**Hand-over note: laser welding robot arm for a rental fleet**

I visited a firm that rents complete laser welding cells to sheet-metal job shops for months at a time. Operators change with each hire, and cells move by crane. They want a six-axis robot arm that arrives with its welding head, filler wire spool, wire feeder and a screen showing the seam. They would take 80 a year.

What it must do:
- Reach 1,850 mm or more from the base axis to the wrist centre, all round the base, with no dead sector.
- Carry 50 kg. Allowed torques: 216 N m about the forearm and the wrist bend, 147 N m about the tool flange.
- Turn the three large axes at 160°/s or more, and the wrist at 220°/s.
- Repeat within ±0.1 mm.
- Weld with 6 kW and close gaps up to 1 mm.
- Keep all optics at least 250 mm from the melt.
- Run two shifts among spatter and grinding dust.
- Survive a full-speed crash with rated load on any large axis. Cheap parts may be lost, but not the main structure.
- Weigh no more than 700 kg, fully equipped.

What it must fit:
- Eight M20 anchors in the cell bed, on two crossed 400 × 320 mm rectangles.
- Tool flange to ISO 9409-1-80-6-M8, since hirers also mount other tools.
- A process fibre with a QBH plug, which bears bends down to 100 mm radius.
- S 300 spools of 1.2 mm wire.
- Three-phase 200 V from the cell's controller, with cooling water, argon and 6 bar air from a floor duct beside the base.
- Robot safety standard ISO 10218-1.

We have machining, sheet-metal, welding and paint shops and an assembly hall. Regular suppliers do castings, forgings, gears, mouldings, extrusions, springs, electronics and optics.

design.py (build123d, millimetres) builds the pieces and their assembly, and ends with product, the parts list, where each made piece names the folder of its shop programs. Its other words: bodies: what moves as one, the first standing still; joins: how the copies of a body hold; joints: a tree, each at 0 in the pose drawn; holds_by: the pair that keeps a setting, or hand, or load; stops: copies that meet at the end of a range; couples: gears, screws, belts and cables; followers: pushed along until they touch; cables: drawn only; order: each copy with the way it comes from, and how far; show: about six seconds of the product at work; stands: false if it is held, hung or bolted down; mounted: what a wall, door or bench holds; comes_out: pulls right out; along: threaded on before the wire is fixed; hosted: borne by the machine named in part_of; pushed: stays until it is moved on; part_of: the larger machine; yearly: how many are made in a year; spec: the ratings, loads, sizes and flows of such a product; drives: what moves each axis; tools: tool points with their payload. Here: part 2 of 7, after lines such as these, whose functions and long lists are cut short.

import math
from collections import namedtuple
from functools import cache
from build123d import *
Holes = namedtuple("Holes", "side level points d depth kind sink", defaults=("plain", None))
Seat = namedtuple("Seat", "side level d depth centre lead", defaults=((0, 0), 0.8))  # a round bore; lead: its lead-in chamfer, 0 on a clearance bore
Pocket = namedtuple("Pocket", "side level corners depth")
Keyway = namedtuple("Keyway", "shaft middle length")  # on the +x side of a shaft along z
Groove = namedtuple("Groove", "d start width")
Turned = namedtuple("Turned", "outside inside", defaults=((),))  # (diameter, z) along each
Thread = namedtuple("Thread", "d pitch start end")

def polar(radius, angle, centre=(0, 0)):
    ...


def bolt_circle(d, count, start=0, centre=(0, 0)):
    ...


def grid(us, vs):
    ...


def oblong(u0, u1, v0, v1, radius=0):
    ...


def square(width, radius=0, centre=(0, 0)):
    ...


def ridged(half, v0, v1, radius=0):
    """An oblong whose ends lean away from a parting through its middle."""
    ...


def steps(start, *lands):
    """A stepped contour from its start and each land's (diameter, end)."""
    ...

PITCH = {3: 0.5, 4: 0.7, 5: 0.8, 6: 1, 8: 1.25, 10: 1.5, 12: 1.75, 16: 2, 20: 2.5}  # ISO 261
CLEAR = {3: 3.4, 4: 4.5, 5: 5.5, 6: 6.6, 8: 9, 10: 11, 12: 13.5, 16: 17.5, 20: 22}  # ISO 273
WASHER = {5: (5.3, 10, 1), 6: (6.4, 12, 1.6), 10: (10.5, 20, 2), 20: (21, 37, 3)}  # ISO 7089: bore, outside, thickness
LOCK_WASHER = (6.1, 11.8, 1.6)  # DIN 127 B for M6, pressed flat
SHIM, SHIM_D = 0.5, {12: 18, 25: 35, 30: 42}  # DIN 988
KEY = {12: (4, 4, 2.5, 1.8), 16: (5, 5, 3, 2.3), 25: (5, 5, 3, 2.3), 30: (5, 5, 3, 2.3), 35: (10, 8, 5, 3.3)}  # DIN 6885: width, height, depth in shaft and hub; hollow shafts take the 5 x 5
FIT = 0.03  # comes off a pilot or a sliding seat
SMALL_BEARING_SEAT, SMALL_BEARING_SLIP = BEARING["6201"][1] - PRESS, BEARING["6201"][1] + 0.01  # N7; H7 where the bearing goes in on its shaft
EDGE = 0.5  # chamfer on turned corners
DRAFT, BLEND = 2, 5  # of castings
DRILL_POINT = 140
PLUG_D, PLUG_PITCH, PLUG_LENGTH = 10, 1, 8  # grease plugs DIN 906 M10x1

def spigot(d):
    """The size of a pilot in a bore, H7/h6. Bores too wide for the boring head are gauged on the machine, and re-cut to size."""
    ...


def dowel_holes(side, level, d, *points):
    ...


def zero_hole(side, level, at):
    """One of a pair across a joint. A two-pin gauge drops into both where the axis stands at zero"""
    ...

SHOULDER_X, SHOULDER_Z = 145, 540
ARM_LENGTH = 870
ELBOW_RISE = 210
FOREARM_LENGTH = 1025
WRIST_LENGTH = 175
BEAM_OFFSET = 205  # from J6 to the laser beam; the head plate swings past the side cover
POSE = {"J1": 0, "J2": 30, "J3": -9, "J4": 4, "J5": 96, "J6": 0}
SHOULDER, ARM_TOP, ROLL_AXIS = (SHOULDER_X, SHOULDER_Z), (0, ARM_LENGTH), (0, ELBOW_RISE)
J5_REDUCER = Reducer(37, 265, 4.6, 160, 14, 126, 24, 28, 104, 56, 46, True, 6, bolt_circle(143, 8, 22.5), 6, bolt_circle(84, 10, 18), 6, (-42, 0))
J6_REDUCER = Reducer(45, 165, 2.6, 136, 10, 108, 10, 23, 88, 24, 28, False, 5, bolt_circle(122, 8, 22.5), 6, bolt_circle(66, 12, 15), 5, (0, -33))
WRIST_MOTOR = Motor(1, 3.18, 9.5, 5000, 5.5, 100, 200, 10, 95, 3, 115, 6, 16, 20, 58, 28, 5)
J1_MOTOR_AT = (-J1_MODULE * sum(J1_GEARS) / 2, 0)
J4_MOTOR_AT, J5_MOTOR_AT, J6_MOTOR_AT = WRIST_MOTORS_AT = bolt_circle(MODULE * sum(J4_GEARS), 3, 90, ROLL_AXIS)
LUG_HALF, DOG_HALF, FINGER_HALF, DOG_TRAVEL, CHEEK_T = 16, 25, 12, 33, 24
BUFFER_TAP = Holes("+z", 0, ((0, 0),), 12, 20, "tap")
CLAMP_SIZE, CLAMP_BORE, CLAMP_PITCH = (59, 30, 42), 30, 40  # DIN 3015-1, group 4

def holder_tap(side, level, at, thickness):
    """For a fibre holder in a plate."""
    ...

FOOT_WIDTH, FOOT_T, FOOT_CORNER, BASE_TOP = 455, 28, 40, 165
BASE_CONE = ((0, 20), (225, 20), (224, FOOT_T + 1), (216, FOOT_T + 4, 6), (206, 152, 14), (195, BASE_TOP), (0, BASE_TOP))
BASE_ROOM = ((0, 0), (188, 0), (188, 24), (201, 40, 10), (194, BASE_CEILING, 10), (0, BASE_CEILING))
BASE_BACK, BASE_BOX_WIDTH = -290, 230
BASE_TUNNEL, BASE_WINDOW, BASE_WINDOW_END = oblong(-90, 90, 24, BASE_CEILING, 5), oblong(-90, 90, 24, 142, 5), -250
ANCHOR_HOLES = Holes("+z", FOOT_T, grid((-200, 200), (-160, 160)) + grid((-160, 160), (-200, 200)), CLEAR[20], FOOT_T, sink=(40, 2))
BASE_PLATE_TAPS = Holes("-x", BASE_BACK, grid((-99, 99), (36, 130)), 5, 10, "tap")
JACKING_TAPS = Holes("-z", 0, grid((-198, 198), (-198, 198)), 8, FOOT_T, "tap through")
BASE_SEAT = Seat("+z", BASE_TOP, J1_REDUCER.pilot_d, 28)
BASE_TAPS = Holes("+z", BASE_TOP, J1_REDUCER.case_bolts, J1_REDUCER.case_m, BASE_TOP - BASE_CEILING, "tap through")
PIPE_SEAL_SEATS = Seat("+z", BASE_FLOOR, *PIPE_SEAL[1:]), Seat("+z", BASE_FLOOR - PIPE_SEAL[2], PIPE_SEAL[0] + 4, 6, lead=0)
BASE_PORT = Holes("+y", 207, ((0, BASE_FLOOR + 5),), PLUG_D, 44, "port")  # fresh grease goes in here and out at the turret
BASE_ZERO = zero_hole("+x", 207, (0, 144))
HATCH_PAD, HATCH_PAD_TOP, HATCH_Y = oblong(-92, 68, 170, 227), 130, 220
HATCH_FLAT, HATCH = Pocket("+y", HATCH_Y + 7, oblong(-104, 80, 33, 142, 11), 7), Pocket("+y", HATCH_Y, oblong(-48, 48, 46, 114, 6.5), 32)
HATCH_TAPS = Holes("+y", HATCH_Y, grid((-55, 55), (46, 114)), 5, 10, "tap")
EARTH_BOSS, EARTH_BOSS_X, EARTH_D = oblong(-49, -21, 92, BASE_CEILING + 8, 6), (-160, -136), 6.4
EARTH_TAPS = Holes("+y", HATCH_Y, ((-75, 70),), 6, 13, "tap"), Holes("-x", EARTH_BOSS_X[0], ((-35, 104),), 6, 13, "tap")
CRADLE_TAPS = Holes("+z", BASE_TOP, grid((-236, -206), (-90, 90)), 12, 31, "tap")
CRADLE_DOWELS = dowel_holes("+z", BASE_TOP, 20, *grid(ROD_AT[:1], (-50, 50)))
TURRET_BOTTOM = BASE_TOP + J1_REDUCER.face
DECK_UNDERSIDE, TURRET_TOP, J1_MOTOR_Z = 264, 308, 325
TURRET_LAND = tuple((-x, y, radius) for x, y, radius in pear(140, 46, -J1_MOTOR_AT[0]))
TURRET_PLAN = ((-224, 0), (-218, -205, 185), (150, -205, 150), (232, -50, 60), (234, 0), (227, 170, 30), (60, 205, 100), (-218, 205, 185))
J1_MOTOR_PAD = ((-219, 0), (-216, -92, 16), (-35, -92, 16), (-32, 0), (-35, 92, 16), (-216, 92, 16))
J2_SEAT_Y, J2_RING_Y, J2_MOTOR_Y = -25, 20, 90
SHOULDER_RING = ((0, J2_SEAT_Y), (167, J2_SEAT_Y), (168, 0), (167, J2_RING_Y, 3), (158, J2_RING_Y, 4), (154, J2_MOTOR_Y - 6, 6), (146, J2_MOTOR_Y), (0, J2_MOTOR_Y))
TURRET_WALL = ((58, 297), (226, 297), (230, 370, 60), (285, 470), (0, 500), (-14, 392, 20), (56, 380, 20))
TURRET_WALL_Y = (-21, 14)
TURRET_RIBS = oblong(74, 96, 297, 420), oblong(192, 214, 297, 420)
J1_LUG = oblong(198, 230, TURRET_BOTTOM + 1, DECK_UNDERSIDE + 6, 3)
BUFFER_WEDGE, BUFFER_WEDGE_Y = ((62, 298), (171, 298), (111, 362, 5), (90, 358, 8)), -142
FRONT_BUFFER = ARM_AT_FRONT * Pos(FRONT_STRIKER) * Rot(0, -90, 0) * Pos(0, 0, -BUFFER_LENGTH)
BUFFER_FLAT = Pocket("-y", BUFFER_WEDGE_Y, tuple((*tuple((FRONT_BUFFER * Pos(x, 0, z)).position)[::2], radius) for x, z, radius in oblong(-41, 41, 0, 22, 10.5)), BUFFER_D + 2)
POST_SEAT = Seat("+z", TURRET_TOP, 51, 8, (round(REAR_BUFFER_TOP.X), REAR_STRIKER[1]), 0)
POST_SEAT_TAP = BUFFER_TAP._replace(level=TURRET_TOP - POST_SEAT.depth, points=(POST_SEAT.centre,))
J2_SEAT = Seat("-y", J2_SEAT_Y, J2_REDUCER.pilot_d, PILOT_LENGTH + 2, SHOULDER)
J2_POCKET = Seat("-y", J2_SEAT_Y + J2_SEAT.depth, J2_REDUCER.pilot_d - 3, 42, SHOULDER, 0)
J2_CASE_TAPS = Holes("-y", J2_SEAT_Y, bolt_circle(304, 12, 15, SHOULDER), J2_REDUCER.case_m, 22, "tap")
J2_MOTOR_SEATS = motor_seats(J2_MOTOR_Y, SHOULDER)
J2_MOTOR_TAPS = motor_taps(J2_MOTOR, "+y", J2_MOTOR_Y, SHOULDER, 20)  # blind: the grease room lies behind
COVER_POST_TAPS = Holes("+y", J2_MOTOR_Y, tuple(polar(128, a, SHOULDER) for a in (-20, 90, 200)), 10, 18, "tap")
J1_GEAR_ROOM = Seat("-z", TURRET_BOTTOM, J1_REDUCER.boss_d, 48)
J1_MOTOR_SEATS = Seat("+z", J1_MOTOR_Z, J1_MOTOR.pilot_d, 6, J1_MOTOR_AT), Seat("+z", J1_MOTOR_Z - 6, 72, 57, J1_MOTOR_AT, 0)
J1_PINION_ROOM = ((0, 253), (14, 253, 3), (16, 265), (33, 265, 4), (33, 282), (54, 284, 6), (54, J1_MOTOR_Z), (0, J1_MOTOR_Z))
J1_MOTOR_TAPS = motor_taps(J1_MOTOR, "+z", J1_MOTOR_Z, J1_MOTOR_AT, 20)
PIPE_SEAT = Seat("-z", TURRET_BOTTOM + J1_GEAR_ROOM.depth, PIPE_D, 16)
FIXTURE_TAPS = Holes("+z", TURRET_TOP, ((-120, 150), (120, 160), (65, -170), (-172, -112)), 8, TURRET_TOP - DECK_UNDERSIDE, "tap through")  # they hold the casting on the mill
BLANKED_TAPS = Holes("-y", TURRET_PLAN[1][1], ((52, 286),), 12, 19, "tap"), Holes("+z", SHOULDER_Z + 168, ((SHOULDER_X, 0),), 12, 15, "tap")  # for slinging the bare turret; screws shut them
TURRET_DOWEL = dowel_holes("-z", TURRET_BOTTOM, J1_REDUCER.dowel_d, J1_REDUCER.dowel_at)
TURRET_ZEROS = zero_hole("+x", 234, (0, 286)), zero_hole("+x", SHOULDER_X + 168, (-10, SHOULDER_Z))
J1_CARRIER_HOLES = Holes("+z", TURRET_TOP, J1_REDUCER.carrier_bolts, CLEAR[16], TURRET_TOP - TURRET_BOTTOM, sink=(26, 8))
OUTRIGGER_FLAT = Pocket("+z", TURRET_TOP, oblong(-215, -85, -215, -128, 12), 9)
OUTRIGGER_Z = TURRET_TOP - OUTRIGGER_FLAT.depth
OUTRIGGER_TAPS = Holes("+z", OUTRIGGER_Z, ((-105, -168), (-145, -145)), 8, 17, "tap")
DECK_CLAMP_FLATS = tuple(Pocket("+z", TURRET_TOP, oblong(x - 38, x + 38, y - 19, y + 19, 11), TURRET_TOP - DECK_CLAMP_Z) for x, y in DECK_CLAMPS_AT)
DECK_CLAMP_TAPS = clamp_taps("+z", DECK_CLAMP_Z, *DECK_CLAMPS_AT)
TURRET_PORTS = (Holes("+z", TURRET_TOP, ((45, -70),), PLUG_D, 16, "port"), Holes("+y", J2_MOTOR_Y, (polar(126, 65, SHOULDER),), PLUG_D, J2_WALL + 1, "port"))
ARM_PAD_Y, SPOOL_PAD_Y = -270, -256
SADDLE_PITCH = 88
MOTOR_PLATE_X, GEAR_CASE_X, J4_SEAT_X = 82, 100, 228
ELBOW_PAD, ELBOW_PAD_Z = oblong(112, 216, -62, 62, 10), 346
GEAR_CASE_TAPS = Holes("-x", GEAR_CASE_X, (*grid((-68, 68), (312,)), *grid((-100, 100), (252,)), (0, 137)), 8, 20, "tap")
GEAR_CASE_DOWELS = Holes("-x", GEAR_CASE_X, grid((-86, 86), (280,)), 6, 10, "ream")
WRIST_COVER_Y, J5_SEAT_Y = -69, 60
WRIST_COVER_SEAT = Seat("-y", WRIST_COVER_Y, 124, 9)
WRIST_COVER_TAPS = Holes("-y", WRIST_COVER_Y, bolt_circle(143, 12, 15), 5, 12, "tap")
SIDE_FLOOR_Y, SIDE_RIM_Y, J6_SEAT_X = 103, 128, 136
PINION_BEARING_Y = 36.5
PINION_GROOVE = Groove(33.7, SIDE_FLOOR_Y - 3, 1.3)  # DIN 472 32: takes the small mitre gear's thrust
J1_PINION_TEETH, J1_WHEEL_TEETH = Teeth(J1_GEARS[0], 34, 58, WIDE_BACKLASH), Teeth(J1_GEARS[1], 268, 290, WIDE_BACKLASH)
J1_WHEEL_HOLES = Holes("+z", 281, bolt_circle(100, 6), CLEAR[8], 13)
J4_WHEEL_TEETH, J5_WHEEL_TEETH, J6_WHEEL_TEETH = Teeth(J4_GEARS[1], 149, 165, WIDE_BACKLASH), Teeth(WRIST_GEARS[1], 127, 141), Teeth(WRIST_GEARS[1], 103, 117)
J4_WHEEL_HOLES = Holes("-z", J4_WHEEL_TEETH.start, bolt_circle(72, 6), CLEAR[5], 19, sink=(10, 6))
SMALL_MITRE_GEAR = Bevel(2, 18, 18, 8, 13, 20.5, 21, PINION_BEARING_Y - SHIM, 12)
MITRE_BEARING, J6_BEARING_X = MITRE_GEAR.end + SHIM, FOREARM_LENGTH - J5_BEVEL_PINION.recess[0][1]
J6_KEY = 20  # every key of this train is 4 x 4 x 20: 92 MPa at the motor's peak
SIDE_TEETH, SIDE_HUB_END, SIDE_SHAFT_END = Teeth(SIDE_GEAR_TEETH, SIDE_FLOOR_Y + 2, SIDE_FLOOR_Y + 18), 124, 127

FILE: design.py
CROSS_KEY, CROSS_GROOVE = Keyway(12, -25.5, J6_KEY), Groove(11.5, -MITRE_BEARING - 11.1, 1.1)
SMALL_MITRE_START = SMALL_MITRE_GEAR.front + SHIM
PINION_SHAFT = Turned(steps(SMALL_MITRE_START, (12, PINION_BEARING_Y + 10), (15, PINION_GROOVE.start - 10), (12, SIDE_SHAFT_END)))
PINION_KEY, J5_INPUT_KEY = Keyway(12, 26, J6_KEY), Keyway(30, 34, 12)

MOTOR_PLATE_HALF = 120
MOTOR_PLATE = ((-MOTOR_PLATE_HALF, 124, 6), (MOTOR_PLATE_HALF, 124, 6), (MOTOR_PLATE_HALF, 292, 10), (80, 340, 10), (-80, 340, 10), (-MOTOR_PLATE_HALF, 292, 10))
MOTOR_PLATE_BACK = (*(Seat("-x", MOTOR_PLATE_X, WRIST_MOTOR.pilot_d, 4, at) for at in WRIST_MOTORS_AT), *(Seat("-x", MOTOR_PLATE_X + 4, 68, 14.4, at, 0) for at in WRIST_MOTORS_AT))
WRIST_MOTOR_TAPS = Holes("-x", MOTOR_PLATE_X, sum((bolt_circle(WRIST_MOTOR.circle, 4, 45, at) for at in WRIST_MOTORS_AT), ()), WRIST_MOTOR.m, 12, "tap")
MOTOR_PLATE_HOLES = Holes("-x", MOTOR_PLATE_X, GEAR_CASE_TAPS.points, CLEAR[8], GEAR_CASE_X - MOTOR_PLATE_X)
MOTOR_PLATE_FRONT = Seat("+x", GEAR_CASE_X, SMALL_BEARING_SLIP, 11.5, ROLL_AXIS, 0.5), Seat("+x", GEAR_CASE_X - 11.5, 26, 3.5, ROLL_AXIS, 0), GEAR_CASE_DOWELS._replace(side="+x")
HOOD_TAPS = tuple(Holes(side, level, grid((91,), (150, 190, 230, 270)), 5, 9, "tap") for side, level in (("-y", -MOTOR_PLATE_HALF), ("+y", MOTOR_PLATE_HALF)))

# ---------------------------------------------------------------- wrist covers and tool flange

WRIST_COVER = Turned(((96, -90), (122, -78), *steps(-78, (J5_REDUCER.flange_d, WRIST_COVER_Y), (spigot(WRIST_COVER_SEAT.d) - FIT, -61), (44, -37))))
WRIST_COVER_SEATS = Seat("+z", -37, SMALL_BEARING_SLIP, 11.5, lead=0.5), Seat("+z", -48.5, 26, 5, lead=0)
WRIST_COVER_HOLES = Holes("-z", -78, WRIST_COVER_TAPS.points, CLEAR[5], 10, sink=(10, 3))
WRIST_PORTS = Holes("-z", -90, bolt_circle(70, 2, 90), PLUG_D, 29, "port")
SIDE_COVER_T = 4
# ISO 9409-1-80-6-M8
TOOL_FLANGE = Turned(steps(J6_SEAT_X + J6_REDUCER.face - WRIST_LENGTH, (100, 0)), steps(-16, (J6_REDUCER.boss_d, -11), (50, 0)))
TOOL_TAPS = Holes("+z", 0, bolt_circle(80, 6), 8, 16, "tap through")
TOOL_DOWEL = Holes("+z", 0, ((0, 40),), 8, 9, "ream")
FLANGE_DOWEL = dowel_holes("-z", -16, J6_REDUCER.dowel_d, J6_REDUCER.dowel_at)
FLANGE_ZERO = zero_hole("-y", -50, (0, -9))
TOOL_FLANGE_HOLES = Holes("+z", 0, J6_REDUCER.carrier_bolts, CLEAR[6], 16, sink=(11, 7))  # their friction carries 770 N m

# ---------------------------------------------------------------- connector plate and battery cover

CONNECTOR_PLATE, CONNECTOR_PLATE_T = oblong(-107, 107, 8, 158, 6), 5
CONNECTORS_AT, CONNECTOR_CUTOUT, CONNECTOR_SCREWS = grid((-70, 0, 70), (83,)), (35, 112), grid((-16, 16), (-65, 65))  # housings of size 24 B, 56 over their pegs
CONNECTOR_BACK = BASE_BACK + 13
CONNECTOR_TAPS = Holes("-x", BASE_BACK - CONNECTOR_PLATE_T, tuple((y + u, z + v) for y, z in CONNECTORS_AT for u, v in CONNECTOR_SCREWS), 4, CONNECTOR_PLATE_T, "tap through")
BATTERY_COVER = oblong(-63, 63, 37, 123, 6)
BOARD_AT, BOARD_SIZE, BOARD_T, BOARD_HOLES, STANDOFF = (0, 68), (38, 88), 1.6, grid((-14, 14), (-39, 39)), 8
CELL_SOCKETS, HARNESS_SOCKETS = grid((12,), (-24, -8, 8)), grid((-12,), (-24, -8, 8, 24))
BATTERY_AT, BATTERY_SCREWS, BATTERY_CELLS = (0, 100), ((0, -36), (0, 36)), grid((0,), (-19, 0, 19))
BOARD_TAPS = Holes("-y", HATCH_Y, tuple((BOARD_AT[0] - v, BOARD_AT[1] + u) for u, v in BOARD_HOLES), 3, CONNECTOR_PLATE_T, "tap through")
BATTERY_TAPS = BOARD_TAPS._replace(points=tuple((BATTERY_AT[0] - v, BATTERY_AT[1] + u) for u, v in BATTERY_SCREWS))

# ---------------------------------------------------------------- covers and monitor

COVER_T, COVER_Y = 3, (J2_RING_Y + 3, 314)
SHOULDER_COVER = tuple((SHOULDER_X + x, SHOULDER_Z + z, radius) for x, z, radius in ((112, -190, 0), (170, -42, 168), (170, 170, 168), (-170, 170, 28), (-170, -190, 0)))
COVER_TOP = SHOULDER_COVER[2][1]
POST_D = 22
COVER_POST = Turned(steps(J2_MOTOR_Y, (POST_D, COVER_Y[1])))
POST_CROSS_HOLE = Holes("+x", POST_D / 2, ((0, COVER_Y[1] - 28),), 6, POST_D)  # for a tommy bar
POST_TAPS = Holes("-z", J2_MOTOR_Y, ((0, 0),), 10, 18, "tap"), Holes("+z", COVER_Y[1], ((0, 0),), 6, 14, "tap")
VENTS, VENT_SIZE, VENT_ANGLE = grid((140, 175, 210), (420,)), (90, 9), 68
MONITOR_AT, MONITOR_TURN, MONITOR_SIZE = (168, 220, 826), -20, (36, 250, 200)
VESA = grid((-37.5, 37.5), (-37.5, 37.5))  # VESA 75
MONITOR_FOOT_HOLES, MONITOR_STAND_T = grid((-80,), (-28, 28)), 4
HOOD_T = 1.5
HOOD = ((MOTOR_PLATE_X - 2, 345), (-250, 345, 30), (-350, 280, 30), (-350, 160, 30), (-312, 120, 30), (-45, 120))
HOOD_PANEL, HOOD_PANEL_T = oblong(-165, 78, 126, 316, 30), 2
HOOD_ENTRY, HOOD_EXIT, GROMMET = (20, -92), (-200, 85), (30, 38, 40.5)  # bore, hole, rim
HOOD_SLOT = 28  # from each hole to the edge: the hood slides off the plugged harness, and air passes the motors

# ---------------------------------------------------------------- spool, feeder and hose brackets

SPOOL_AT, SPOOL_D, SPOOL_WIDTH, SPOOL_BORE = (-188, 307), 300, 103, 50.5  # EN ISO 544 S 300
PLATE_T, STAND_T, BRACKET_T, SADDLE_T = 10, 6, 4, 2  # each bracket bears 250 N at its far end within 0.6 of yield
SPOOL_PLATE = ((58, 278, 8), (93, 294, 10), (93, 320, 10), (58, 337, 8), (-126, 342, 60), (-238, 360, 40), (-238, 254, 40), (-126, 272, 60))
# The spool sits on a bought brake hub, whose spring is set to 2 N m. A pin drives it and a hand nut holds it
SPOOL_Z, DRIVE_PIN_AT, DRIVE_PIN_D, HUB_THREAD, HUB_END = 25, (44.5, 0), 10, (48, 3), 145
HUB_AXLE, AXLE_TAP = Turned(steps(0, (60, SPOOL_Z - 5), (30, 115), (36, 119), (12, 139))), Holes("-z", 0, ((0, 0),), 12, 24)
BRAKE_HUB = Turned(steps(SPOOL_Z - 5, (110, SPOOL_Z), (50, 124), (HUB_THREAD[0], HUB_END)), steps(SPOOL_Z - 5, (30.1, 115), (38, HUB_END)))
HUB_NUT = Turned(steps(SPOOL_Z + SPOOL_WIDTH, (72, 132), (60, HUB_END)), steps(SPOOL_Z + SPOOL_WIDTH, (HUB_THREAD[0], HUB_END)))
GUIDE_ARM = ((48, 648, 6), (48, 692, 6), (-165, 700, 20), (-292, 648, 6), (-276, 602, 6), (-145, 652, 20))
WIRE_GUIDE, WIRE_GUIDE_T = ((-256, 650, 4), (-314, 654, 8), (-342, 585, 9), (-368, 585, 3), (-368, 562, 3), (-336, 562, 6), (-304, 608, 10), (-256, 608, 4)), 20
WIRE_GUIDE_TAPS = Holes("+y", ARM_PAD_Y - PLATE_T, ((-274, 640), (-268, 620)), 5, 12, "tap")
LINER_HOLE = Holes("+z", 585, ((-358, WIRE_GUIDE_TAPS.level - WIRE_GUIDE_T / 2),), 5, 23, "tap through")  # a push-in fitting at each end
SADDLE = ((-56, SADDLE_T), (-30, SADDLE_T, 2), (-30, 56, 4), (30, 56, 4), (30, SADDLE_T, 2), (56, SADDLE_T))
SADDLE_LENGTH, SADDLE_HOLES = 50, grid((-SADDLE_PITCH / 2, SADDLE_PITCH / 2), (-15, 15))
GUARD_LENGTH, GUARD_HOLES = 172, grid((-SADDLE_PITCH / 2, SADDLE_PITCH / 2), (-67.5, 67.5))
TRIM_LIP, TRIM_DEPTH, TRIM_NOSE, TRIM_START = 1.5, 7, 4, 12  # rubber on the mouths over which the lines bend
ELBOW_BRACKET = ((-55, 735, 6), (40, 735, 6), (40, 770, 6), (-12, 775, 10), (-12, 815, 20), (118, 898, 10), (170, 880, 8), (252, 1005, 20), (402, 1067, 10), (411, 1122, 10), (364, 1144, 10),
                 (216, 1062, 20), (150, 1075, 8), (72, 950, 20), (-55, 858, 20))
KEY_HOLE_D = 14  # on the axis of J3, for the key of the sun gear's screw
ELBOW_SADDLE_AT, ELBOW_SADDLE_TURN = (163, 980), -32
OUTRIGGER_SADDLE_AT, OUTRIGGER_SADDLE_TURN, OUTRIGGER_EDGE = (-322, -204), 85, -203
OUTRIGGER = ((-88, -131, 12), (-170, -131, 30), (-344, -143, 6), (-354, -260, 6), (-300, -265, 6), (-294, OUTRIGGER_EDGE, 20), (-160, OUTRIGGER_EDGE, 30), (-88, -188, 12))
# Two clips on the outrigger keep dress pack and fibre inboard of the spool, which swings past when the arm leans back
PACK_D, PACK_STANDOFF = 36, 30
PACK_TAP, TURRET_FIBRE_TAP = holder_tap("+z", OUTRIGGER_Z + PLATE_T, (-175, -192), PLATE_T), Holes("-y", OUTRIGGER_EDGE, ((-205, OUTRIGGER_Z + PLATE_T / 2),), 6, 9, "tap")

FEEDER_AT, FEEDER_TILT = (-223, -75, 425), 12
BOX_LENGTH, BOX_DEPTH, BOX_HEIGHT, BOX_T, SILL_HEIGHT = 295, 90, 215, 1.5, 42
WIRE_LINE, LINER_GROMMET = (35, 135), (12, 18, 20)  # y and z of the wire through the box
LINER_THREAD, LINER_NUT_T, BOX_STUD_AT = (LINER_GROMMET[1], 1.5, 8), 4, (WIRE_LINE[0], 25)
FEED_ROLL_AT, FEED_ROLL_D, FEED_MOTOR_D, DRIVE_SCREWS = (215, 114.5), 40, 60, grid((170, 260), (80, 165))
FEED_MOTOR_END = 170
BOX_FEET, HINGES_X, LATCHES = grid((150, 255), (40, 70)), (58, 240), grid((145, 275), (14,))
DOOR_AXIS = (-8, SILL_HEIGHT + 0.5)
STAND_Y, SUPPORT_Y, SUPPORT_TOP, FOOT_REACH = -70, 70, 422, 50
BEND, STAND_BEND = 2.5 * BRACKET_T, 2.5 * STAND_T  # from a bracket's web to the outside of its flange
FOOT_EDGE, STAND_EDGE = (grid((114, 214), (ELBOW_PAD_Z + bend,)) for bend in (BEND, STAND_BEND))
STAND_CLAMP_AT = (85, 398)
STAND_CLAMP_TAPS = Holes("-y", STAND_Y, tuple(polar(CLAMP_PITCH / 2, a, STAND_CLAMP_AT) for a in (90, 270)), 6, STAND_T, "tap through")
STAND_SPARE_TAPS = STAND_CLAMP_TAPS._replace(points=((-53, 425), (-14, 433)))  # a spare seat; screws shut its holes
SUPPORT_NOSE = (226, FOOT_EDGE[1][1], 4), (250, 316, 8), (292, 304, 8), (305, 345, 10), (285, 372, 8), (325, 392, 10)
SUPPORT_EDGE, SUPPORT_SADDLE_AT = ((325, SUPPORT_TOP - BEND), (235, SUPPORT_TOP - BEND)), (292, 0)
# In a box on the hose support, the dress pack's leads part for the feeder and the head
JUNCTION_BOX, JUNCTION_Y = oblong(125, 233, 366, 476, 8), (-26, SUPPORT_Y - BRACKET_T)
JUNCTION_TAPS = Holes("+y", JUNCTION_Y[1], grid((140, 218), (376, 396)), 5, 10)
GLAND_LENGTH = 18
# The box's glands, for dress pack, conduit, feeder lead and gas tube: side, level, centre, diameter
GLANDS = ("-y", JUNCTION_Y[0], (210, 408), 42), ("+x", 233, (0, 446), 46), ("-x", 125, (45, 385), 15), ("+z", 476, (150, 45), 14)
FIBRE_TAPS = holder_tap("-y", SPOOL_PAD_Y - PLATE_T, (82, SPOOL_AT[1]), PLATE_T), holder_tap("-y", ARM_PAD_Y - PLATE_T, (18, 658), PLATE_T), holder_tap("-y", STAND_Y, (15, 430), STAND_T)
SLEEVE_D, FLEX_D, HOSE_D, WATER_D, WATER_PITCH, TIE_D = 42, 32, 14, 16, 17, 2.5
SPIRAL_LAPS, SPIRAL_PITCH = 12, 12  # the wire guard where the conduit leaves its saddle
PAIR_D = WATER_D + WATER_PITCH  # over both blue hoses
# Straps round two cables side by side: their diameters and their spacing
CONDUIT_STRAP, HOSE_STRAP, PACK_STRAP, HARNESS_STRAP = (SLEEVE_D, HOSE_D, 30), (WATER_D, WATER_D, WATER_PITCH), (PACK_D, PAIR_D, 30), (CLAMP_BORE, PAIR_D, 44)
WATER_TAP, WATER_STANDOFF = holder_tap("-y", STAND_Y, (32, 412), STAND_T), 34  # a clip behind the feeder's stand holds the blue hoses
ARM_MOUTH = (22, -205, 785)  # where the harness leaves the lower arm
# The slack for J1 lies on the floor: a straight from the cell's duct, and a bight with the fibre inside and the dress pack outside
BIGHT_AT, BIGHT_ANGLES, BIGHT_STRAIGHT = (-50, 590), (135, 60, -15, -90), 750
FIBRE_BIGHT, WATER_BIGHT, PACK_BIGHT = 115, 141, 180  # radii

# ---------------------------------------------------------------- head: z up the beam, x away from the wrist

ADAPTER_END, SENSOR_END, SENSOR_D = 52, 90, 138
ADAPTER = Turned(steps(-4, (50 - FIT, 0), (98, ADAPTER_END)), steps(-4, (38, ADAPTER_END)))
ADAPTER_HOLES = Holes("+z", ADAPTER_END, TOOL_TAPS.points, CLEAR[8], ADAPTER_END, sink=(14, 35))
ADAPTER_TAPS = Holes("+z", ADAPTER_END, tuple(polar(40, a) for a in (30, 150, 210, 330)), 8, 18, "tap")
ADAPTER_DOWEL = TOOL_DOWEL._replace(side="-z")
SENSOR_DOWEL = dowel_holes("+z", ADAPTER_END, 6, (0, -40))
# The sensor's plate tilts on its housing when it trips. Each is bolted to its own neighbour only, through access holes in the other.
SENSOR_GAP, SENSOR_PIVOT, SENSOR_BALL, SENSOR_TILT = (72, 76), 66, 24, 3.3
SENSOR_SOCKET, SENSOR_PLUG_LENGTH = Holes("+y", SENSOR_D / 2, ((0, 65),), 8, 8), 28
BLOCK, HEAD_PLATE_T, BRACKET_HALF, BRACKET_END = 45, 12, 25, 234  # BLOCK: half the width of the optics' blocks
BRACKET_FACE = BEAM_OFFSET - BLOCK - HEAD_PLATE_T
HEAD_BRACKET = ((SENSOR_END, -62, 2), (126, -62, 2), (176, 22, 9), (BRACKET_END, 22, 2), (BRACKET_END, BRACKET_FACE, 2), (176, BRACKET_FACE, 2), (176, 90, 9), (103, -34, 9), (103, 55, 2), (SENSOR_END, 55, 2))
BRACKET_TOP_TAPS = Holes("-x", SENSOR_END, grid((-14, 14), (-42,)), 8, 15, "tap"), Holes("-x", SENSOR_END, grid((-14, 14), (42,)), 8, 13, "tap through")
BRACKET_HOLES = Holes("-z", 22, grid((190, 220), (-13, 13)), CLEAR[8], BRACKET_FACE - 22, sink=(14, 57))
BRACKET_DOWELS = dowel_holes("-x", SENSOR_END, 6, (0, -42), (0, 42)), dowel_holes("+z", BRACKET_FACE, 6, (183, 0), (227, 0))
SHIELD, SHIELD_T, SHIELD_TAPS = oblong(-45, 45, 10, 105, 6), 6, Holes("+x", BRACKET_END, grid((0,), (40, 85)), 5, 12, "tap")
SWITCH_TAPS = Holes("-z", -62, grid((116,), (-8, 8)), 4, 8, "tap")
HEAD_PLATE = oblong(-BLOCK, BLOCK, -288, 272, 6)
SPLITTER_Z, GLASS_Z, ROTATOR_Z, COLLIMATOR_TOP, CAMERA_Z, DRAWER_Z = (130, 250), (-290, -150), 50, 272, 182, -262
OPTICS_BOLTS, APERTURE, LENS_D, LENS_T = bolt_circle(77, 4, 45), 44, 50, 10
SPLITTER_BACK_TAPS = Holes("-x", -BLOCK, grid((-36, 36), (160, 220)), 6, 13, "tap")
GLASS_BACK_TAPS = Holes("-x", -BLOCK, grid((-36, 36), (-170, -238)), 6, 13, "tap")
SPLITTER_DOWELS, GLASS_DOWELS = dowel_holes("-x", -BLOCK, 6, (0, 142), (0, 238)), dowel_holes("-x", -BLOCK, 6, (0, -168), (0, -280))
HEAD_PLATE_TAPS = Holes("+x", -BLOCK, tuple((y, -x) for x, y in BRACKET_HOLES.points), 8, HEAD_PLATE_T, "tap through")
HEAD_PLATE_DOWELS = Holes("+x", -BLOCK, (*((y, -x) for x, y in BRACKET_DOWELS[1].points), *SPLITTER_DOWELS.points, *GLASS_DOWELS.points), 6, HEAD_PLATE_T, "ream")
HEAD_PLATE_HOLES = Holes("-x", -BLOCK - HEAD_PLATE_T, SPLITTER_BACK_TAPS.points + GLASS_BACK_TAPS.points, CLEAR[6], HEAD_PLATE_T, sink=(11, 6.5))
SPLITTER_HALF = 32  # of the mirror's sleeve
SPLITTER_TOP = Seat("+z", SPLITTER_Z[1], 60, SPLITTER_Z[1] - CAMERA_Z + SPLITTER_HALF), Holes("+z", SPLITTER_Z[1], OPTICS_BOLTS, 5, 12, "tap")
SPLITTER_BOTTOM = Seat("-z", SPLITTER_Z[0], 60, 4), Seat("-z", SPLITTER_Z[0] + 4, APERTURE, 17, lead=0), Holes("-z", SPLITTER_Z[0], OPTICS_BOLTS, 5, 12, "tap")
CAMERA_PORT, CAMERA_TAPS = Holes("+x", BLOCK, ((0, CAMERA_Z),), 20, 18), Holes("+x", BLOCK, grid((-26, 26), (CAMERA_Z,)), 4, 9, "tap")
HOUSING_TAPS = tuple(Holes(side, level, grid((22,), (160, 225)), 4, 8, "tap") for side, level in (("-y", -BLOCK), ("+y", BLOCK)))
CONDUIT_PLATE_TAPS = Holes("-y", -BLOCK, grid((-35, -13), (198, 240)), 6, 10, "tap")
SPLITTER_SET = Holes("+y", BLOCK, CAMERA_PORT.points, 5, 16, "tap through")
CAMERA_HOUSING, CAMERA_HOUSING_Z, HOUSING_T = ((10, -46.5), (92, -46.5, 3.5), (92, 46.5, 3.5), (10, 46.5)), (100, 272), 1.5
CONDUIT_PLATE, CONDUIT_PLATE_T = ((-46, 186, 5), (6, 186, 5), (6, 278, 5), (66, 290, 12), (80, 430, 12), (76, 490, 12), (-8, 484, 12), (-18, 380, 30), (-46, 290, 12)), 8
HOSE_HOLE_AT, HOSE_HOLE_D = (24, 434), 18
CONDUIT_PLATE_Y = -BLOCK - CONDUIT_PLATE_T
FOCUS_COVER, FOCUS_COVER_Z = ((20, CONDUIT_PLATE_Y), (-49, CONDUIT_PLATE_Y, 2), (-49, -14)), (282, 340)
FOCUS_COVER_TAPS = Holes("-y", CONDUIT_PLATE_Y, grid((-20, 8), (311,)), 4, CONDUIT_PLATE_T, "tap through")
HEAD_FIBRE_TAP = holder_tap("+y", -BLOCK, (0, 404), CONDUIT_PLATE_T)  # its clip closes on the plug's body
CONDUIT_AT, CONDUIT_D, CONDUIT_SCREWS = (74, -21, 460), 46, grid((44, 64), (448, 472))
# The beam leaves the collimator 24 across, enters the nozzle 9 across, and has its focus 20 below the nozzle.
# Both plano-convex lenses turn their crowns to the parallel beam, which gives a spot of 0.7 and 1.5 MW/cm2
FOCUS_LENS_Z, FOCAL_LENGTH, COLLIMATING_LENGTH, SILICA_INDEX, CELL_LENGTH = 24, 580, 100, 1.45, 20
COLLIMATOR_START = CAMERA_Z + SPLITTER_HALF
COLLIMATING_LENS_Z = COLLIMATOR_START + CELL_LENGTH + LENS_T
# The receiver stands on a sleeve that slides in the collimator. A nut sets it 2 up or down, which moves the focus 67, and two set screws lock it.
# Four more push the receiver 0.5 each way before it is bolted down, which centres the focus within 2.9
FOCUS_SLIDE, FOCUS_TRAVEL, SLEEVE_BORE, CENTRING_PLAY, RECEIVER_Z = 48, 2, 36, 0.5, 300
COLLIMATOR = Turned(steps(COLLIMATOR_START, (60 - FIT, SPLITTER_Z[1]), (88, 260), (64, COLLIMATOR_TOP)),
                    steps(COLLIMATOR_START, (LENS_D, COLLIMATING_LENS_Z), (APERTURE, COLLIMATING_LENS_Z + 4), (FOCUS_SLIDE, COLLIMATOR_TOP)))
FOCUS_THREAD = Thread(50, 1.5, COLLIMATOR_TOP + FOCUS_TRAVEL, 285)
FOCUS_RELIEF = Groove(47.6, FOCUS_THREAD.end, 3)
FOCUS_SLEEVE_START = COLLIMATOR.inside[-2][1] + FOCUS_TRAVEL
FOCUS_SLEEVE = Turned(steps(FOCUS_SLEEVE_START, (FOCUS_SLIDE - FIT, FOCUS_THREAD.start), (FOCUS_THREAD.d, FOCUS_THREAD.end + FOCUS_RELIEF.width), (64, RECEIVER_Z)),
                      steps(FOCUS_SLEEVE_START, (SLEEVE_BORE, RECEIVER_Z)))
FOCUS_NUT_D, FOCUS_NUT_T, FOCUS_NUT_SLOT = 70, 11, (2.5, 6)  # DIN 981 KM10
FOCUS_LOCKS = tuple(Holes(side, level, ((0, 266),), 5, 9, "tap through") for side, level in (("+y", 32), ("+x", 32)))
CENTRING_TAPS = tuple(Holes(sign + axis, hand * 32, ((0, RECEIVER_Z - 5),), 4, 15, "tap through") for axis in "xy" for sign, hand in (("+", 1), ("-", -1)))
COLLIMATOR_HOLES, RECEIVER_TAPS = Holes("-z", SPLITTER_Z[1], OPTICS_BOLTS, CLEAR[5], 10), Holes("+z", RECEIVER_Z, bolt_circle(56, 4, 45), 4, 12, "tap through")
FOCUS_Z = FOCUS_LENS_Z + 4 - FOCAL_LENGTH
FOCUS_BARREL = Turned(steps(-158, (64 - 2 * FIT, 40), (88, ROTATOR_Z), (60 - FIT, 53)), steps(-158, (APERTURE, FOCUS_LENS_Z), (LENS_D, 53)))
FOCUS_HOLES = Holes("+z", ROTATOR_Z, OPTICS_BOLTS, CLEAR[5], 10)
LENS_RING_END = CELL_LENGTH - 1.6  # the next block presses the ring on, and squeezes an O-ring on the lens by 20%
LENS_RING = Turned(steps(0, (LENS_D - 0.1, LENS_RING_END)), steps(0, (APERTURE, LENS_RING_END)))
GLASS_TOP = Seat("+z", GLASS_Z[1], 64, 10), Seat("+z", GLASS_Z[1] - 10, APERTURE, 60, lead=0)
KNIFE_TAPS = Holes("-z", GLASS_Z[0], grid((-36,), (-26, 26)), 5, 11, "tap")
GLASS_BOTTOM = Seat("-z", GLASS_Z[0], APERTURE, 71, lead=0), KNIFE_TAPS
DRAWER_SLOT = Pocket("+x", BLOCK, oblong(-31, 31, DRAWER_Z - 9, DRAWER_Z + 9, 8.5), 76)
DRAWER_TAPS, MONITOR_TAPS = Holes("+x", BLOCK, grid((-38, 38), (DRAWER_Z,)), 4, 9, "tap"), Holes("+x", BLOCK, grid((0,), (-175, -225)), 4, 9, "tap")
KNIFE_BOTTOM, HOLDER_BOTTOM, HOLDER_HALF, NOZZLE_TIP, NOZZLE_D = -316, -386, 17, -532, 22
AIR_KNIFE = oblong(-69, -28, -35, 35, 3)
KNIFE_HOLES = Holes("-z", KNIFE_BOTTOM, KNIFE_TAPS.points, CLEAR[5], 26), Holes("-z", KNIFE_BOTTOM, grid((-35,), (-9, 9)), 5, 11, "tap")
KNIFE_INLET = Holes("+y", 35, ((-48, -297),), 5, 6, "tap")
KNIFE_WAYS = KNIFE_INLET._replace(d=4.2, depth=54, kind="blind"), Holes("+x", -28, grid((-14, -7, 0, 7, 14), (-297,)), 2, 20)
HOLDER_TOP, HOLDER_FRONT = -356, 25
NOZZLE_HOLDER = ((-43, KNIFE_BOTTOM, 1), (-43, HOLDER_BOTTOM, 1), (HOLDER_FRONT, HOLDER_BOTTOM, 1), (HOLDER_FRONT, HOLDER_TOP, 1), (-26, HOLDER_TOP, 9), (-26, KNIFE_BOTTOM, 1))
HOLDER_HOLES = Seat("-z", HOLDER_BOTTOM, NOZZLE_D + 0.1, 31, lead=0.5), Holes("-z", HOLDER_BOTTOM, KNIFE_HOLES[1].points, CLEAR[5], 70, sink=(10, 44))
GAS_INLET, NOZZLE_SET = Holes("+x", HOLDER_FRONT, ((0, -371),), 5, 15, "tap through"), Holes("+y", HOLDER_HALF, ((0, -362),), 5, 7, "tap through")  # the set screw bears over the bush
# Water from the fibre receiver runs through the splitter block, the drawer block, the nozzle holder and the fibre's plug in turn. The nozzle is bedded in heat-conducting paste.
SPLITTER_WATER, GLASS_WATER, HOLDER_WATER = WATER_PORTS = tuple(tuple(Holes(side, hand * half, (at,), 5, 6, "tap") for side, hand in (("-y", -1), ("+y", 1)))
                                                                for at, half in (((-37, 178), BLOCK), ((32, -200), BLOCK), ((-19, -374), HOLDER_HALF)))
# The nozzle has two walls. A bush shuts the gap between them at the top, so the gas leaves at the tip
NOZZLE_TOP, NOZZLE_BORE, BEAM_TUBE = -352, 18, (14, 16)
GAS_NOZZLE = Turned(((20, NOZZLE_TIP), (NOZZLE_D, NOZZLE_TIP + 22), (NOZZLE_D, NOZZLE_TOP)), steps(NOZZLE_TIP, (NOZZLE_BORE, NOZZLE_TOP)))
NOZZLE_BUSH = Turned(steps(NOZZLE_TOP - 14, (NOZZLE_BORE - 0.1, NOZZLE_TOP)), steps(NOZZLE_TOP - 14, (BEAM_TUBE[1] + 0.1, NOZZLE_TOP)))
BEAM_TUBE_Z = NOZZLE_TIP + 20, NOZZLE_TOP
GAS_HOLE = Holes("+x", NOZZLE_D / 2, GAS_INLET.points, 4, 5)  # lined up by a pin through the inlet before the set screw is tightened
LANCE_AT, LANCE_Z, LANCE_D, LANCE_BORE = (-14, -58), (-264, 90), 12, 5
UNION_GRIP, UNION_STOP = 20, 2  # of the push-in unions at the lance's ends
LANCE_CLAMP, LANCE_CLAMP_Y = oblong(-26, 14, -240, -170, 3), -70
LANCE_TAPS = Holes("-y", -BLOCK, grid((4,), (-185, -225)), 5, 11, "tap")
LANCE_HOLE, LANCE_SET = Holes("+z", -170, (LANCE_AT,), LANCE_D + 0.1, 70), Holes("-y", LANCE_CLAMP_Y, ((LANCE_AT[0], -205),), 5, 7, "tap through")
LANCE_CLAMP_HOLES = Holes("-y", LANCE_CLAMP_Y, LANCE_TAPS.points, CLEAR[5], -BLOCK - LANCE_CLAMP_Y)
# The wire tip is lined down to a screw-in contact tip. Its two bends strain the 1.2 mm wire by 0.43%, which springs back.
TIP_START, TIP_KNEES_Z, TIP_SLANT, TIP_RADIUS, STICK_OUT = LANCE_Z[0] - UNION_STOP, (-305, -474), 12, 140, 10
CONTACT_TIP_LENGTH, CONTACT_TIP_THREAD, TIP_TAP = 17, 8, Holes("+z", 0, ((0, 0),), 6, 10)
TIP_RUN = Pos(*LANCE_AT, TIP_KNEES_Z[0]) * Rot(0, -TIP_SLANT, 0)  # z up the slanted length
TIP_KNEE, FOCUS = Vector(LANCE_AT[0] + (TIP_KNEES_Z[0] - TIP_KNEES_Z[1]) * math.tan(math.radians(TIP_SLANT)), LANCE_AT[1], TIP_KNEES_Z[1]), Vector(0, 0, FOCUS_Z)
TIP_END = Plane(FOCUS, z_dir=FOCUS - TIP_KNEE).location * Pos(0, 0, -STICK_OUT - CONTACT_TIP_LENGTH)
TIP_CORNERS = Vector(*LANCE_AT, TIP_START), TIP_RUN.position, TIP_KNEE, TIP_END.position
# A clamp on the nozzle holder grips it on a flat. The clamp's screws have 1 of play all round, by which the wire is aimed.
TIP_CLAMP, TIP_CLAMP_TOP = ((-20, -72, 3), (HOLDER_FRONT, -72, 3), (HOLDER_FRONT, HOLDER_HALF, 2), (12, HOLDER_HALF, 2), (12, -18, 9), (-20, -18, 3)), -336
TIP_CLAMP_TAPS = Holes("-z", HOLDER_TOP, grid((18.5,), (-10, 10)), 5, 12, "tap")
TIP_CLAMP_HOLES = Holes("-z", HOLDER_BOTTOM, TIP_CLAMP_TAPS.points, 7, HOLDER_TOP - HOLDER_BOTTOM)
TIP_HOLE, TIP_SET = Holes("+z", -28, ((0, -0.5),), LANCE_D + 1, 28), Holes("-y", TIP_CLAMP[0][1], ((-5.3, -346),), 5, 9, "tap through")
TIP_FLAT = Pocket("-y", LANCE_AT[1] - LANCE_D / 2, square(18, 3.5, *TIP_SET.points), 1)

# ---------------------------------------------------------------- faces of bought units

O_RING_CORD, O_RING_Z = 2, -6
CELL, SPOOL_CORE = (14.5, 50.5), 205
SCREEN, BEZEL = oblong(-107, 107, -77, 85, 1), oblong(-108.5, 108.5, -78.5, 86.5, 1)
CONDUIT_BEND, CONDUIT_TURN = 40, 45
J1_INPUT_TAPS = Holes("+z", J1_WHEEL_TEETH.start - BASE_TOP, J1_WHEEL_HOLES.points, 8, 14)
J4_INPUT_TAPS = Holes("-z", J4_WHEEL_TEETH.end + 3 - J4_SEAT_X, J4_WHEEL_HOLES.points, 5, 10)
RECEIVER_LENGTH, NIPPLE_Z, NIPPLE_END, BRANCHES_Z = 80, 22, 34, (18, 34)
# The fibre's QBH plug, from the receiver's face; its tip lies in the collimating lens's focus
QBH_TIP, QBH_NOSE, QBH_D, QBH_BODY_END, QBH_END, QBH_NIPPLES, QBH_NIPPLE_END = 33.5, 15.8, 30, 146, 172, (126, 138), 26
RING_TERMINAL_BARE_HOLE = 6.4  # hole in the palm
RING_TERMINAL_BARE_B = 11  # palm width
RING_TERMINAL_BARE_T = 2.0  # palm thickness
RING_TERMINAL_BARE_L = 26  # length overall
RING_TERMINAL_BARE_TUBE = 6.8  # tube diameter
RING_TERMINAL_BARE_INNER = 4.8  # tube bore
RING_TERMINAL_BARE_BARREL = 9  # tube length for the crimp
EARTH_GRIP = RING_TERMINAL_BARE_T + WASHER[6][2] + LOCK_WASHER[2]
STANDOFF_TAP = Holes("+z", STANDOFF, ((0, 0),), 3, 6)
VESA_TAPS = Holes("-x", -MONITOR_SIZE[0], VESA, 4, 10)
DRIVE_TAPS = Holes("+y", BOX_DEPTH - BOX_T, DRIVE_SCREWS, 5, 12)
VALVE_TAPS = Holes("+x", BLOCK, grid((-26, 26), (72,)), 4, 9)

CONDUIT_TAPS = Holes("-y", -BLOCK, CONDUIT_SCREWS, 5, 14)
SENSOR_HOLES = (Holes("+z", SENSOR_GAP[0], ADAPTER_TAPS.points, CLEAR[8], SENSOR_GAP[0] - ADAPTER_END, sink=(14, 10)),
                Holes("-z", SENSOR_GAP[1], BRACKET_TOP_TAPS[0].points + BRACKET_TOP_TAPS[1].points, CLEAR[8], SENSOR_END - SENSOR_GAP[1], sink=(14, 6)))

# ---------------------------------------------------------------- frames of the links

BASE = Location()
TURRET = Rot(0, 0, POSE["J1"])
ARM = TURRET * Pos(SHOULDER_X, 0, SHOULDER_Z) * Rot(0, POSE["J2"], 0)
ELBOW = ARM * Pos(0, 0, ARM_LENGTH) * Rot(0, POSE["J3"], 0)
FOREARM = ELBOW * Pos(0, 0, ELBOW_RISE) * Rot(POSE["J4"], 0, 0)
NECK = FOREARM * Pos(FOREARM_LENGTH, 0, 0)
WRIST = NECK * Rot(0, POSE["J5"], 0)
FLANGE = WRIST * Pos(WRIST_LENGTH, 0, 0) * Rot(POSE["J6"], 0, 0)
HEAD = FLANGE * Pos(0, 0, BEAM_OFFSET) * Rot(0, -90, 0)  # z up the beam, x away from the wrist
MONITOR = TURRET * Pos(MONITOR_AT) * Rot(0, 0, MONITOR_TURN)
FEEDER_ON_ELBOW = Pos(FEEDER_AT) * Rot(0, -FEEDER_TILT, 0)
FEEDER = ELBOW * FEEDER_ON_ELBOW

# ---------------------------------------------------------------- sketches and features

ACROSS = {"x": Plane.YZ, "y": Plane.XZ, "z": Plane.XY}
CUT = Mode.SUBTRACT


def point(axis, level, at=(0, 0)):
    u, v = at[:2]
    return Vector({"x": (level, u, v), "y": (u, level, v), "z": (u, v, level)}[axis])


def normal(side):
    return point(side[1], 1 if side[0] == "+" else -1)


def spot(side, level, at=(0, 0)):
    """The place on a face whose z looks out of it."""
    return Plane(point(side[1], level, at), point(side[1], 0, (1, 0)), normal(side)).location


def sketch(plane, corners):
    """A closed outline; a corner with a third number is rounded to that radius."""
    spots, arcs = [Vector(*c[:2]) for c in corners], []
    for k, (corner, here) in enumerate(zip(corners, spots)):
        radius = corner[2] if len(corner) > 2 else 0
        back, on = (spots[k - 1] - here).normalized(), (spots[(k + 1) % len(spots)] - here).normalized()
        half = math.radians(back.get_angle(on)) / 2
        arcs.append((here + back * (radius / math.tan(half)), here + (back + on).normalized() * (radius / math.sin(half) - radius), here + on * (radius / math.tan(half))) if radius else (here,))
    with BuildSketch(plane, mode=Mode.PRIVATE) as outline:
        with BuildLine():
            for before, arc in zip(arcs[-1:] + arcs, arcs):
                if (arc[0] - before[-1]).length > 1e-6:
                    Line(before[-1], arc[0])
                if len(arc) == 3:
                    ThreePointArc(*arc)
        make_face()
    return outline.sketch


def across(axis, level):
    return ACROSS[axis].offset(-level if axis == "y" else level)


def prism(axis, corners, start, end, mode=Mode.ADD, draft=0):
    """Extrudes an outline along an axis."""
    face, way = sketch(across(axis, start), corners).face(), point(axis, end - start).normalized()
    extrude(face if face.normal_at().dot(way) > 0 else -face, abs(end - start), taper=draft, mode=mode)


def barrel(axis, profile, centre=(0, 0), mode=Mode.ADD):
    """Revolves a profile of (radius, level) about an axis."""
    origin, radial, along = point(axis, 0, centre), point(axis, 0, (1, 0)), point(axis, 1)
    revolve(sketch(Plane(origin, radial, radial.cross(along)), profile), Axis(origin, along), mode=mode)


def rod(axis, d, start, end, centres=((0, 0),), mode=Mode.ADD):
    with Locations(*(spot("+" + axis, (start + end) / 2, centre) for centre in centres)):
        Cylinder(d / 2, abs(end - start), mode=mode)


def chamfered(shape, edge=EDGE):
    """The closed (radius, z) profile of a turned shape, with each square outer corner chamfered."""
    inside = shape.inside or ((0, shape.outside[0][1]), (0, shape.outside[-1][1]))
    ring, profile = [Vector(d / 2, z) for d, z in (*shape.outside, *inside[::-1])], []
    for k, here in enumerate(ring):
        back, on = ring[k - 1] - here, ring[(k + 1) % len(ring)] - here
        size = min(edge, 0.4 * back.length, 0.4 * on.length)
        sharp = here.X > (0 if k < len(shape.outside) else 4) and size >= 0.2 and on.normalized().cross(back.normalized()).Z > 0.95
        profile += [here + back.normalized() * size, here + on.normalized() * size] if sharp else [here]
    return [(p.X, p.Y) for p in profile]


def turn(shape, edge=EDGE, mode=Mode.ADD):
    barrel("z", chamfered(shape, edge), mode=mode)


def pitch_of(holes):
    return PLUG_PITCH if holes.kind == "port" else PITCH[holes.d]


def drilled(holes):
    """Diameter and full depth of the drill that makes these holes."""
    if holes.kind == "ream":
        return holes.d - 0.2, holes.depth + 1.5
    if holes.kind in ("plain", "blind"):
        return holes.d, holes.depth
    return round(holes.d - pitch_of(holes) + 0.01, 1), holes.depth + (3 * pitch_of(holes) if holes.kind == "tap" else 0)


def sized_depth(holes):
    """How deep the thread or the reamed size goes."""
    return PLUG_LENGTH + 3 + (holes.sink[1] if holes.sink else 0) if holes.kind == "port" else holes.depth


def hole_profile(holes):
    (core, deep), full = drilled(holes), sized_depth(holes)
    mouth = [(holes.sink[0] / 2, 0), (holes.sink[0] / 2, -holes.sink[1]), (holes.d / 2, -holes.sink[1])] if holes.sink else [(holes.d / 2, 0)]
    below = [(core / 2, -full), (core / 2, -deep)] if deep > full else []
    tip = core / 2 / math.tan(math.radians(DRILL_POINT / 2)) if holes.kind in ("blind", "tap", "ream") else 0
    return [(0, 0), *mouth, (holes.d / 2, -full), *below, (0, -deep - tip)]


def seat_profile(seat):
    r = seat.d / 2
    return [(0, 0), *([(r + seat.lead, 0), (r, -seat.lead)] if seat.lead else [(r, 0)]), (r, -seat.depth), (0, -seat.depth)]


def machine(*features, frame=BASE):
    """Cuts holes, seats, pockets and keyways; slanted holes have a frame of their own."""
    for f in features:
        if isinstance(f, Pocket):
            prism(f.side[1], f.corners, f.level, f.level - f.depth * (1 if f.side[0] == "+" else -1), CUT)
        elif isinstance(f, Keyway):
            width, _, deep, _ = KEY[f.shaft]
            prism("x", oblong(-width / 2, width / 2, f.middle - f.length / 2, f.middle + f.length / 2, width / 2), f.shaft / 2 - deep, f.shaft / 2 + 1, CUT)
        else:
            profile, centres = (hole_profile(f), f.points) if isinstance(f, Holes) else (seat_profile(f), [f.centre])
            cutter = revolve(sketch(Plane.XZ, profile), Axis.Z, mode=Mode.PRIVATE)
            with Locations(*(frame * spot(f.side, f.level, centre) for centre in centres)):
                add(cutter, mode=CUT)


def water_way(ports):
    """Two ports, and the holes that meet between them."""
    return *(port._replace(d=drilled(port)[0], depth=abs(port.level) + 1, kind="blind") for port in ports), *ports


def groove(ring, other_d, axis="z", centre=(0, 0)):
    """Cuts a groove from its floor out, or in, to the other diameter."""
    r0, r1 = sorted((ring.d / 2, other_d / 2))
    barrel(axis, oblong(r0, r1, ring.start, ring.start + ring.width), centre, CUT)


def hub_keyway(bore, start, end):
    width, _, _, deep = KEY[bore]
    prism("z", oblong(0, bore / 2 + deep, -width / 2, width / 2), start, end, CUT)


# ---------------------------------------------------------------- castings


@cache
def base_skin():
    with BuildPart() as skin:
        prism("z", square(FOOT_WIDTH, FOOT_CORNER), 0, FOOT_T, draft=DRAFT)
        barrel("z", BASE_CONE)
        prism("z", oblong(BASE_BACK - 30, -120, -BASE_BOX_WIDTH / 2, BASE_BOX_WIDTH / 2, 12), 0, BASE_TOP + 10, draft=DRAFT)  # connector box
        fillet(skin.edges(Select.NEW).filter_by_position(Axis.Z, FOOT_T + 4, BASE_TOP + 1), BLEND)
        split(bisect_by=across("x", BASE_BACK))
        split(bisect_by=across("z", BASE_TOP), keep=Keep.BOTTOM)
        prism("z", HATCH_PAD, 0, HATCH_PAD_TOP, draft=DRAFT)
    return skin.part


@cache
def base_room():
    with BuildPart() as room:
        barrel("z", BASE_ROOM)
        prism("x", BASE_TUNNEL, BASE_BACK, -150)
        prism("x", BASE_WINDOW, BASE_BACK, BASE_WINDOW_END)
        prism("x", EARTH_BOSS, *EARTH_BOSS_X, CUT)
    return room.part


def make_base():
    with BuildPart() as base:
        add(base_skin())
        add(base_room(), mode=CUT)
        machine(BASE_SEAT, *PIPE_SEAL_SEATS, BASE_PORT, BASE_TAPS, ANCHOR_HOLES, JACKING_TAPS, BASE_PLATE_TAPS, CRADLE_TAPS, CRADLE_DOWELS, BASE_ZERO)
        machine(HATCH_FLAT, HATCH, HATCH_TAPS, *EARTH_TAPS)
    return base.part


@cache
def turret_skin():
    fall = 250 * math.tan(math.radians(1.2))
    with BuildPart() as skin:
        prism("z", TURRET_PLAN, DECK_UNDERSIDE, TURRET_TOP)
        deck = ((-250, DECK_UNDERSIDE + fall), (0, DECK_UNDERSIDE), (250, DECK_UNDERSIDE + fall), (250, TURRET_TOP - fall), (0, TURRET_TOP), (-250, TURRET_TOP - fall))
        prism("x", deck, -250, 250, Mode.INTERSECT)  # the deck thins away from the parting
        prism("z", TURRET_LAND, TURRET_BOTTOM, DECK_UNDERSIDE + 10)
        fillet(skin.edges(Select.NEW), BLEND)
        prism("z", J1_MOTOR_PAD, TURRET_TOP - 10, J1_MOTOR_Z)
        barrel("y", SHOULDER_RING, SHOULDER)
        for y in TURRET_WALL_Y:
            prism("y", TURRET_WALL, 0, y, draft=DRAFT)
        for rib in TURRET_RIBS:
            prism("y", rib, 0, 70, draft=DRAFT)
        prism("y", BUFFER_WEDGE, 0, BUFFER_WEDGE_Y, draft=1.2)
        for y in (-LUG_HALF, LUG_HALF):
            prism("y", J1_LUG, 0, y, draft=DRAFT)
    return skin.part


def make_turret():
    with BuildPart() as turret:
        add(turret_skin())
        barrel("z", J1_PINION_ROOM, J1_MOTOR_AT, CUT)
        machine(J1_GEAR_ROOM, *J1_MOTOR_SEATS, J1_MOTOR_TAPS, PIPE_SEAT, J1_CARRIER_HOLES, OUTRIGGER_FLAT, OUTRIGGER_TAPS, FIXTURE_TAPS, *DECK_CLAMP_FLATS, DECK_CLAMP_TAPS)
        machine(J2_SEAT, J2_POCKET, J2_CASE_TAPS, *J2_MOTOR_SEATS, J2_MOTOR_TAPS, COVER_POST_TAPS, *TURRET_PORTS)
        machine(BUFFER_FLAT, POST_SEAT, POST_SEAT_TAP, TURRET_DOWEL, *TURRET_ZEROS, *BLANKED_TAPS)
        machine(BUFFER_TAP, frame=FRONT_BUFFER)
    return turret.part


def beam(rows):
    loft([sketch(across("z", z), ridged(*section)) for z, *section in rows])
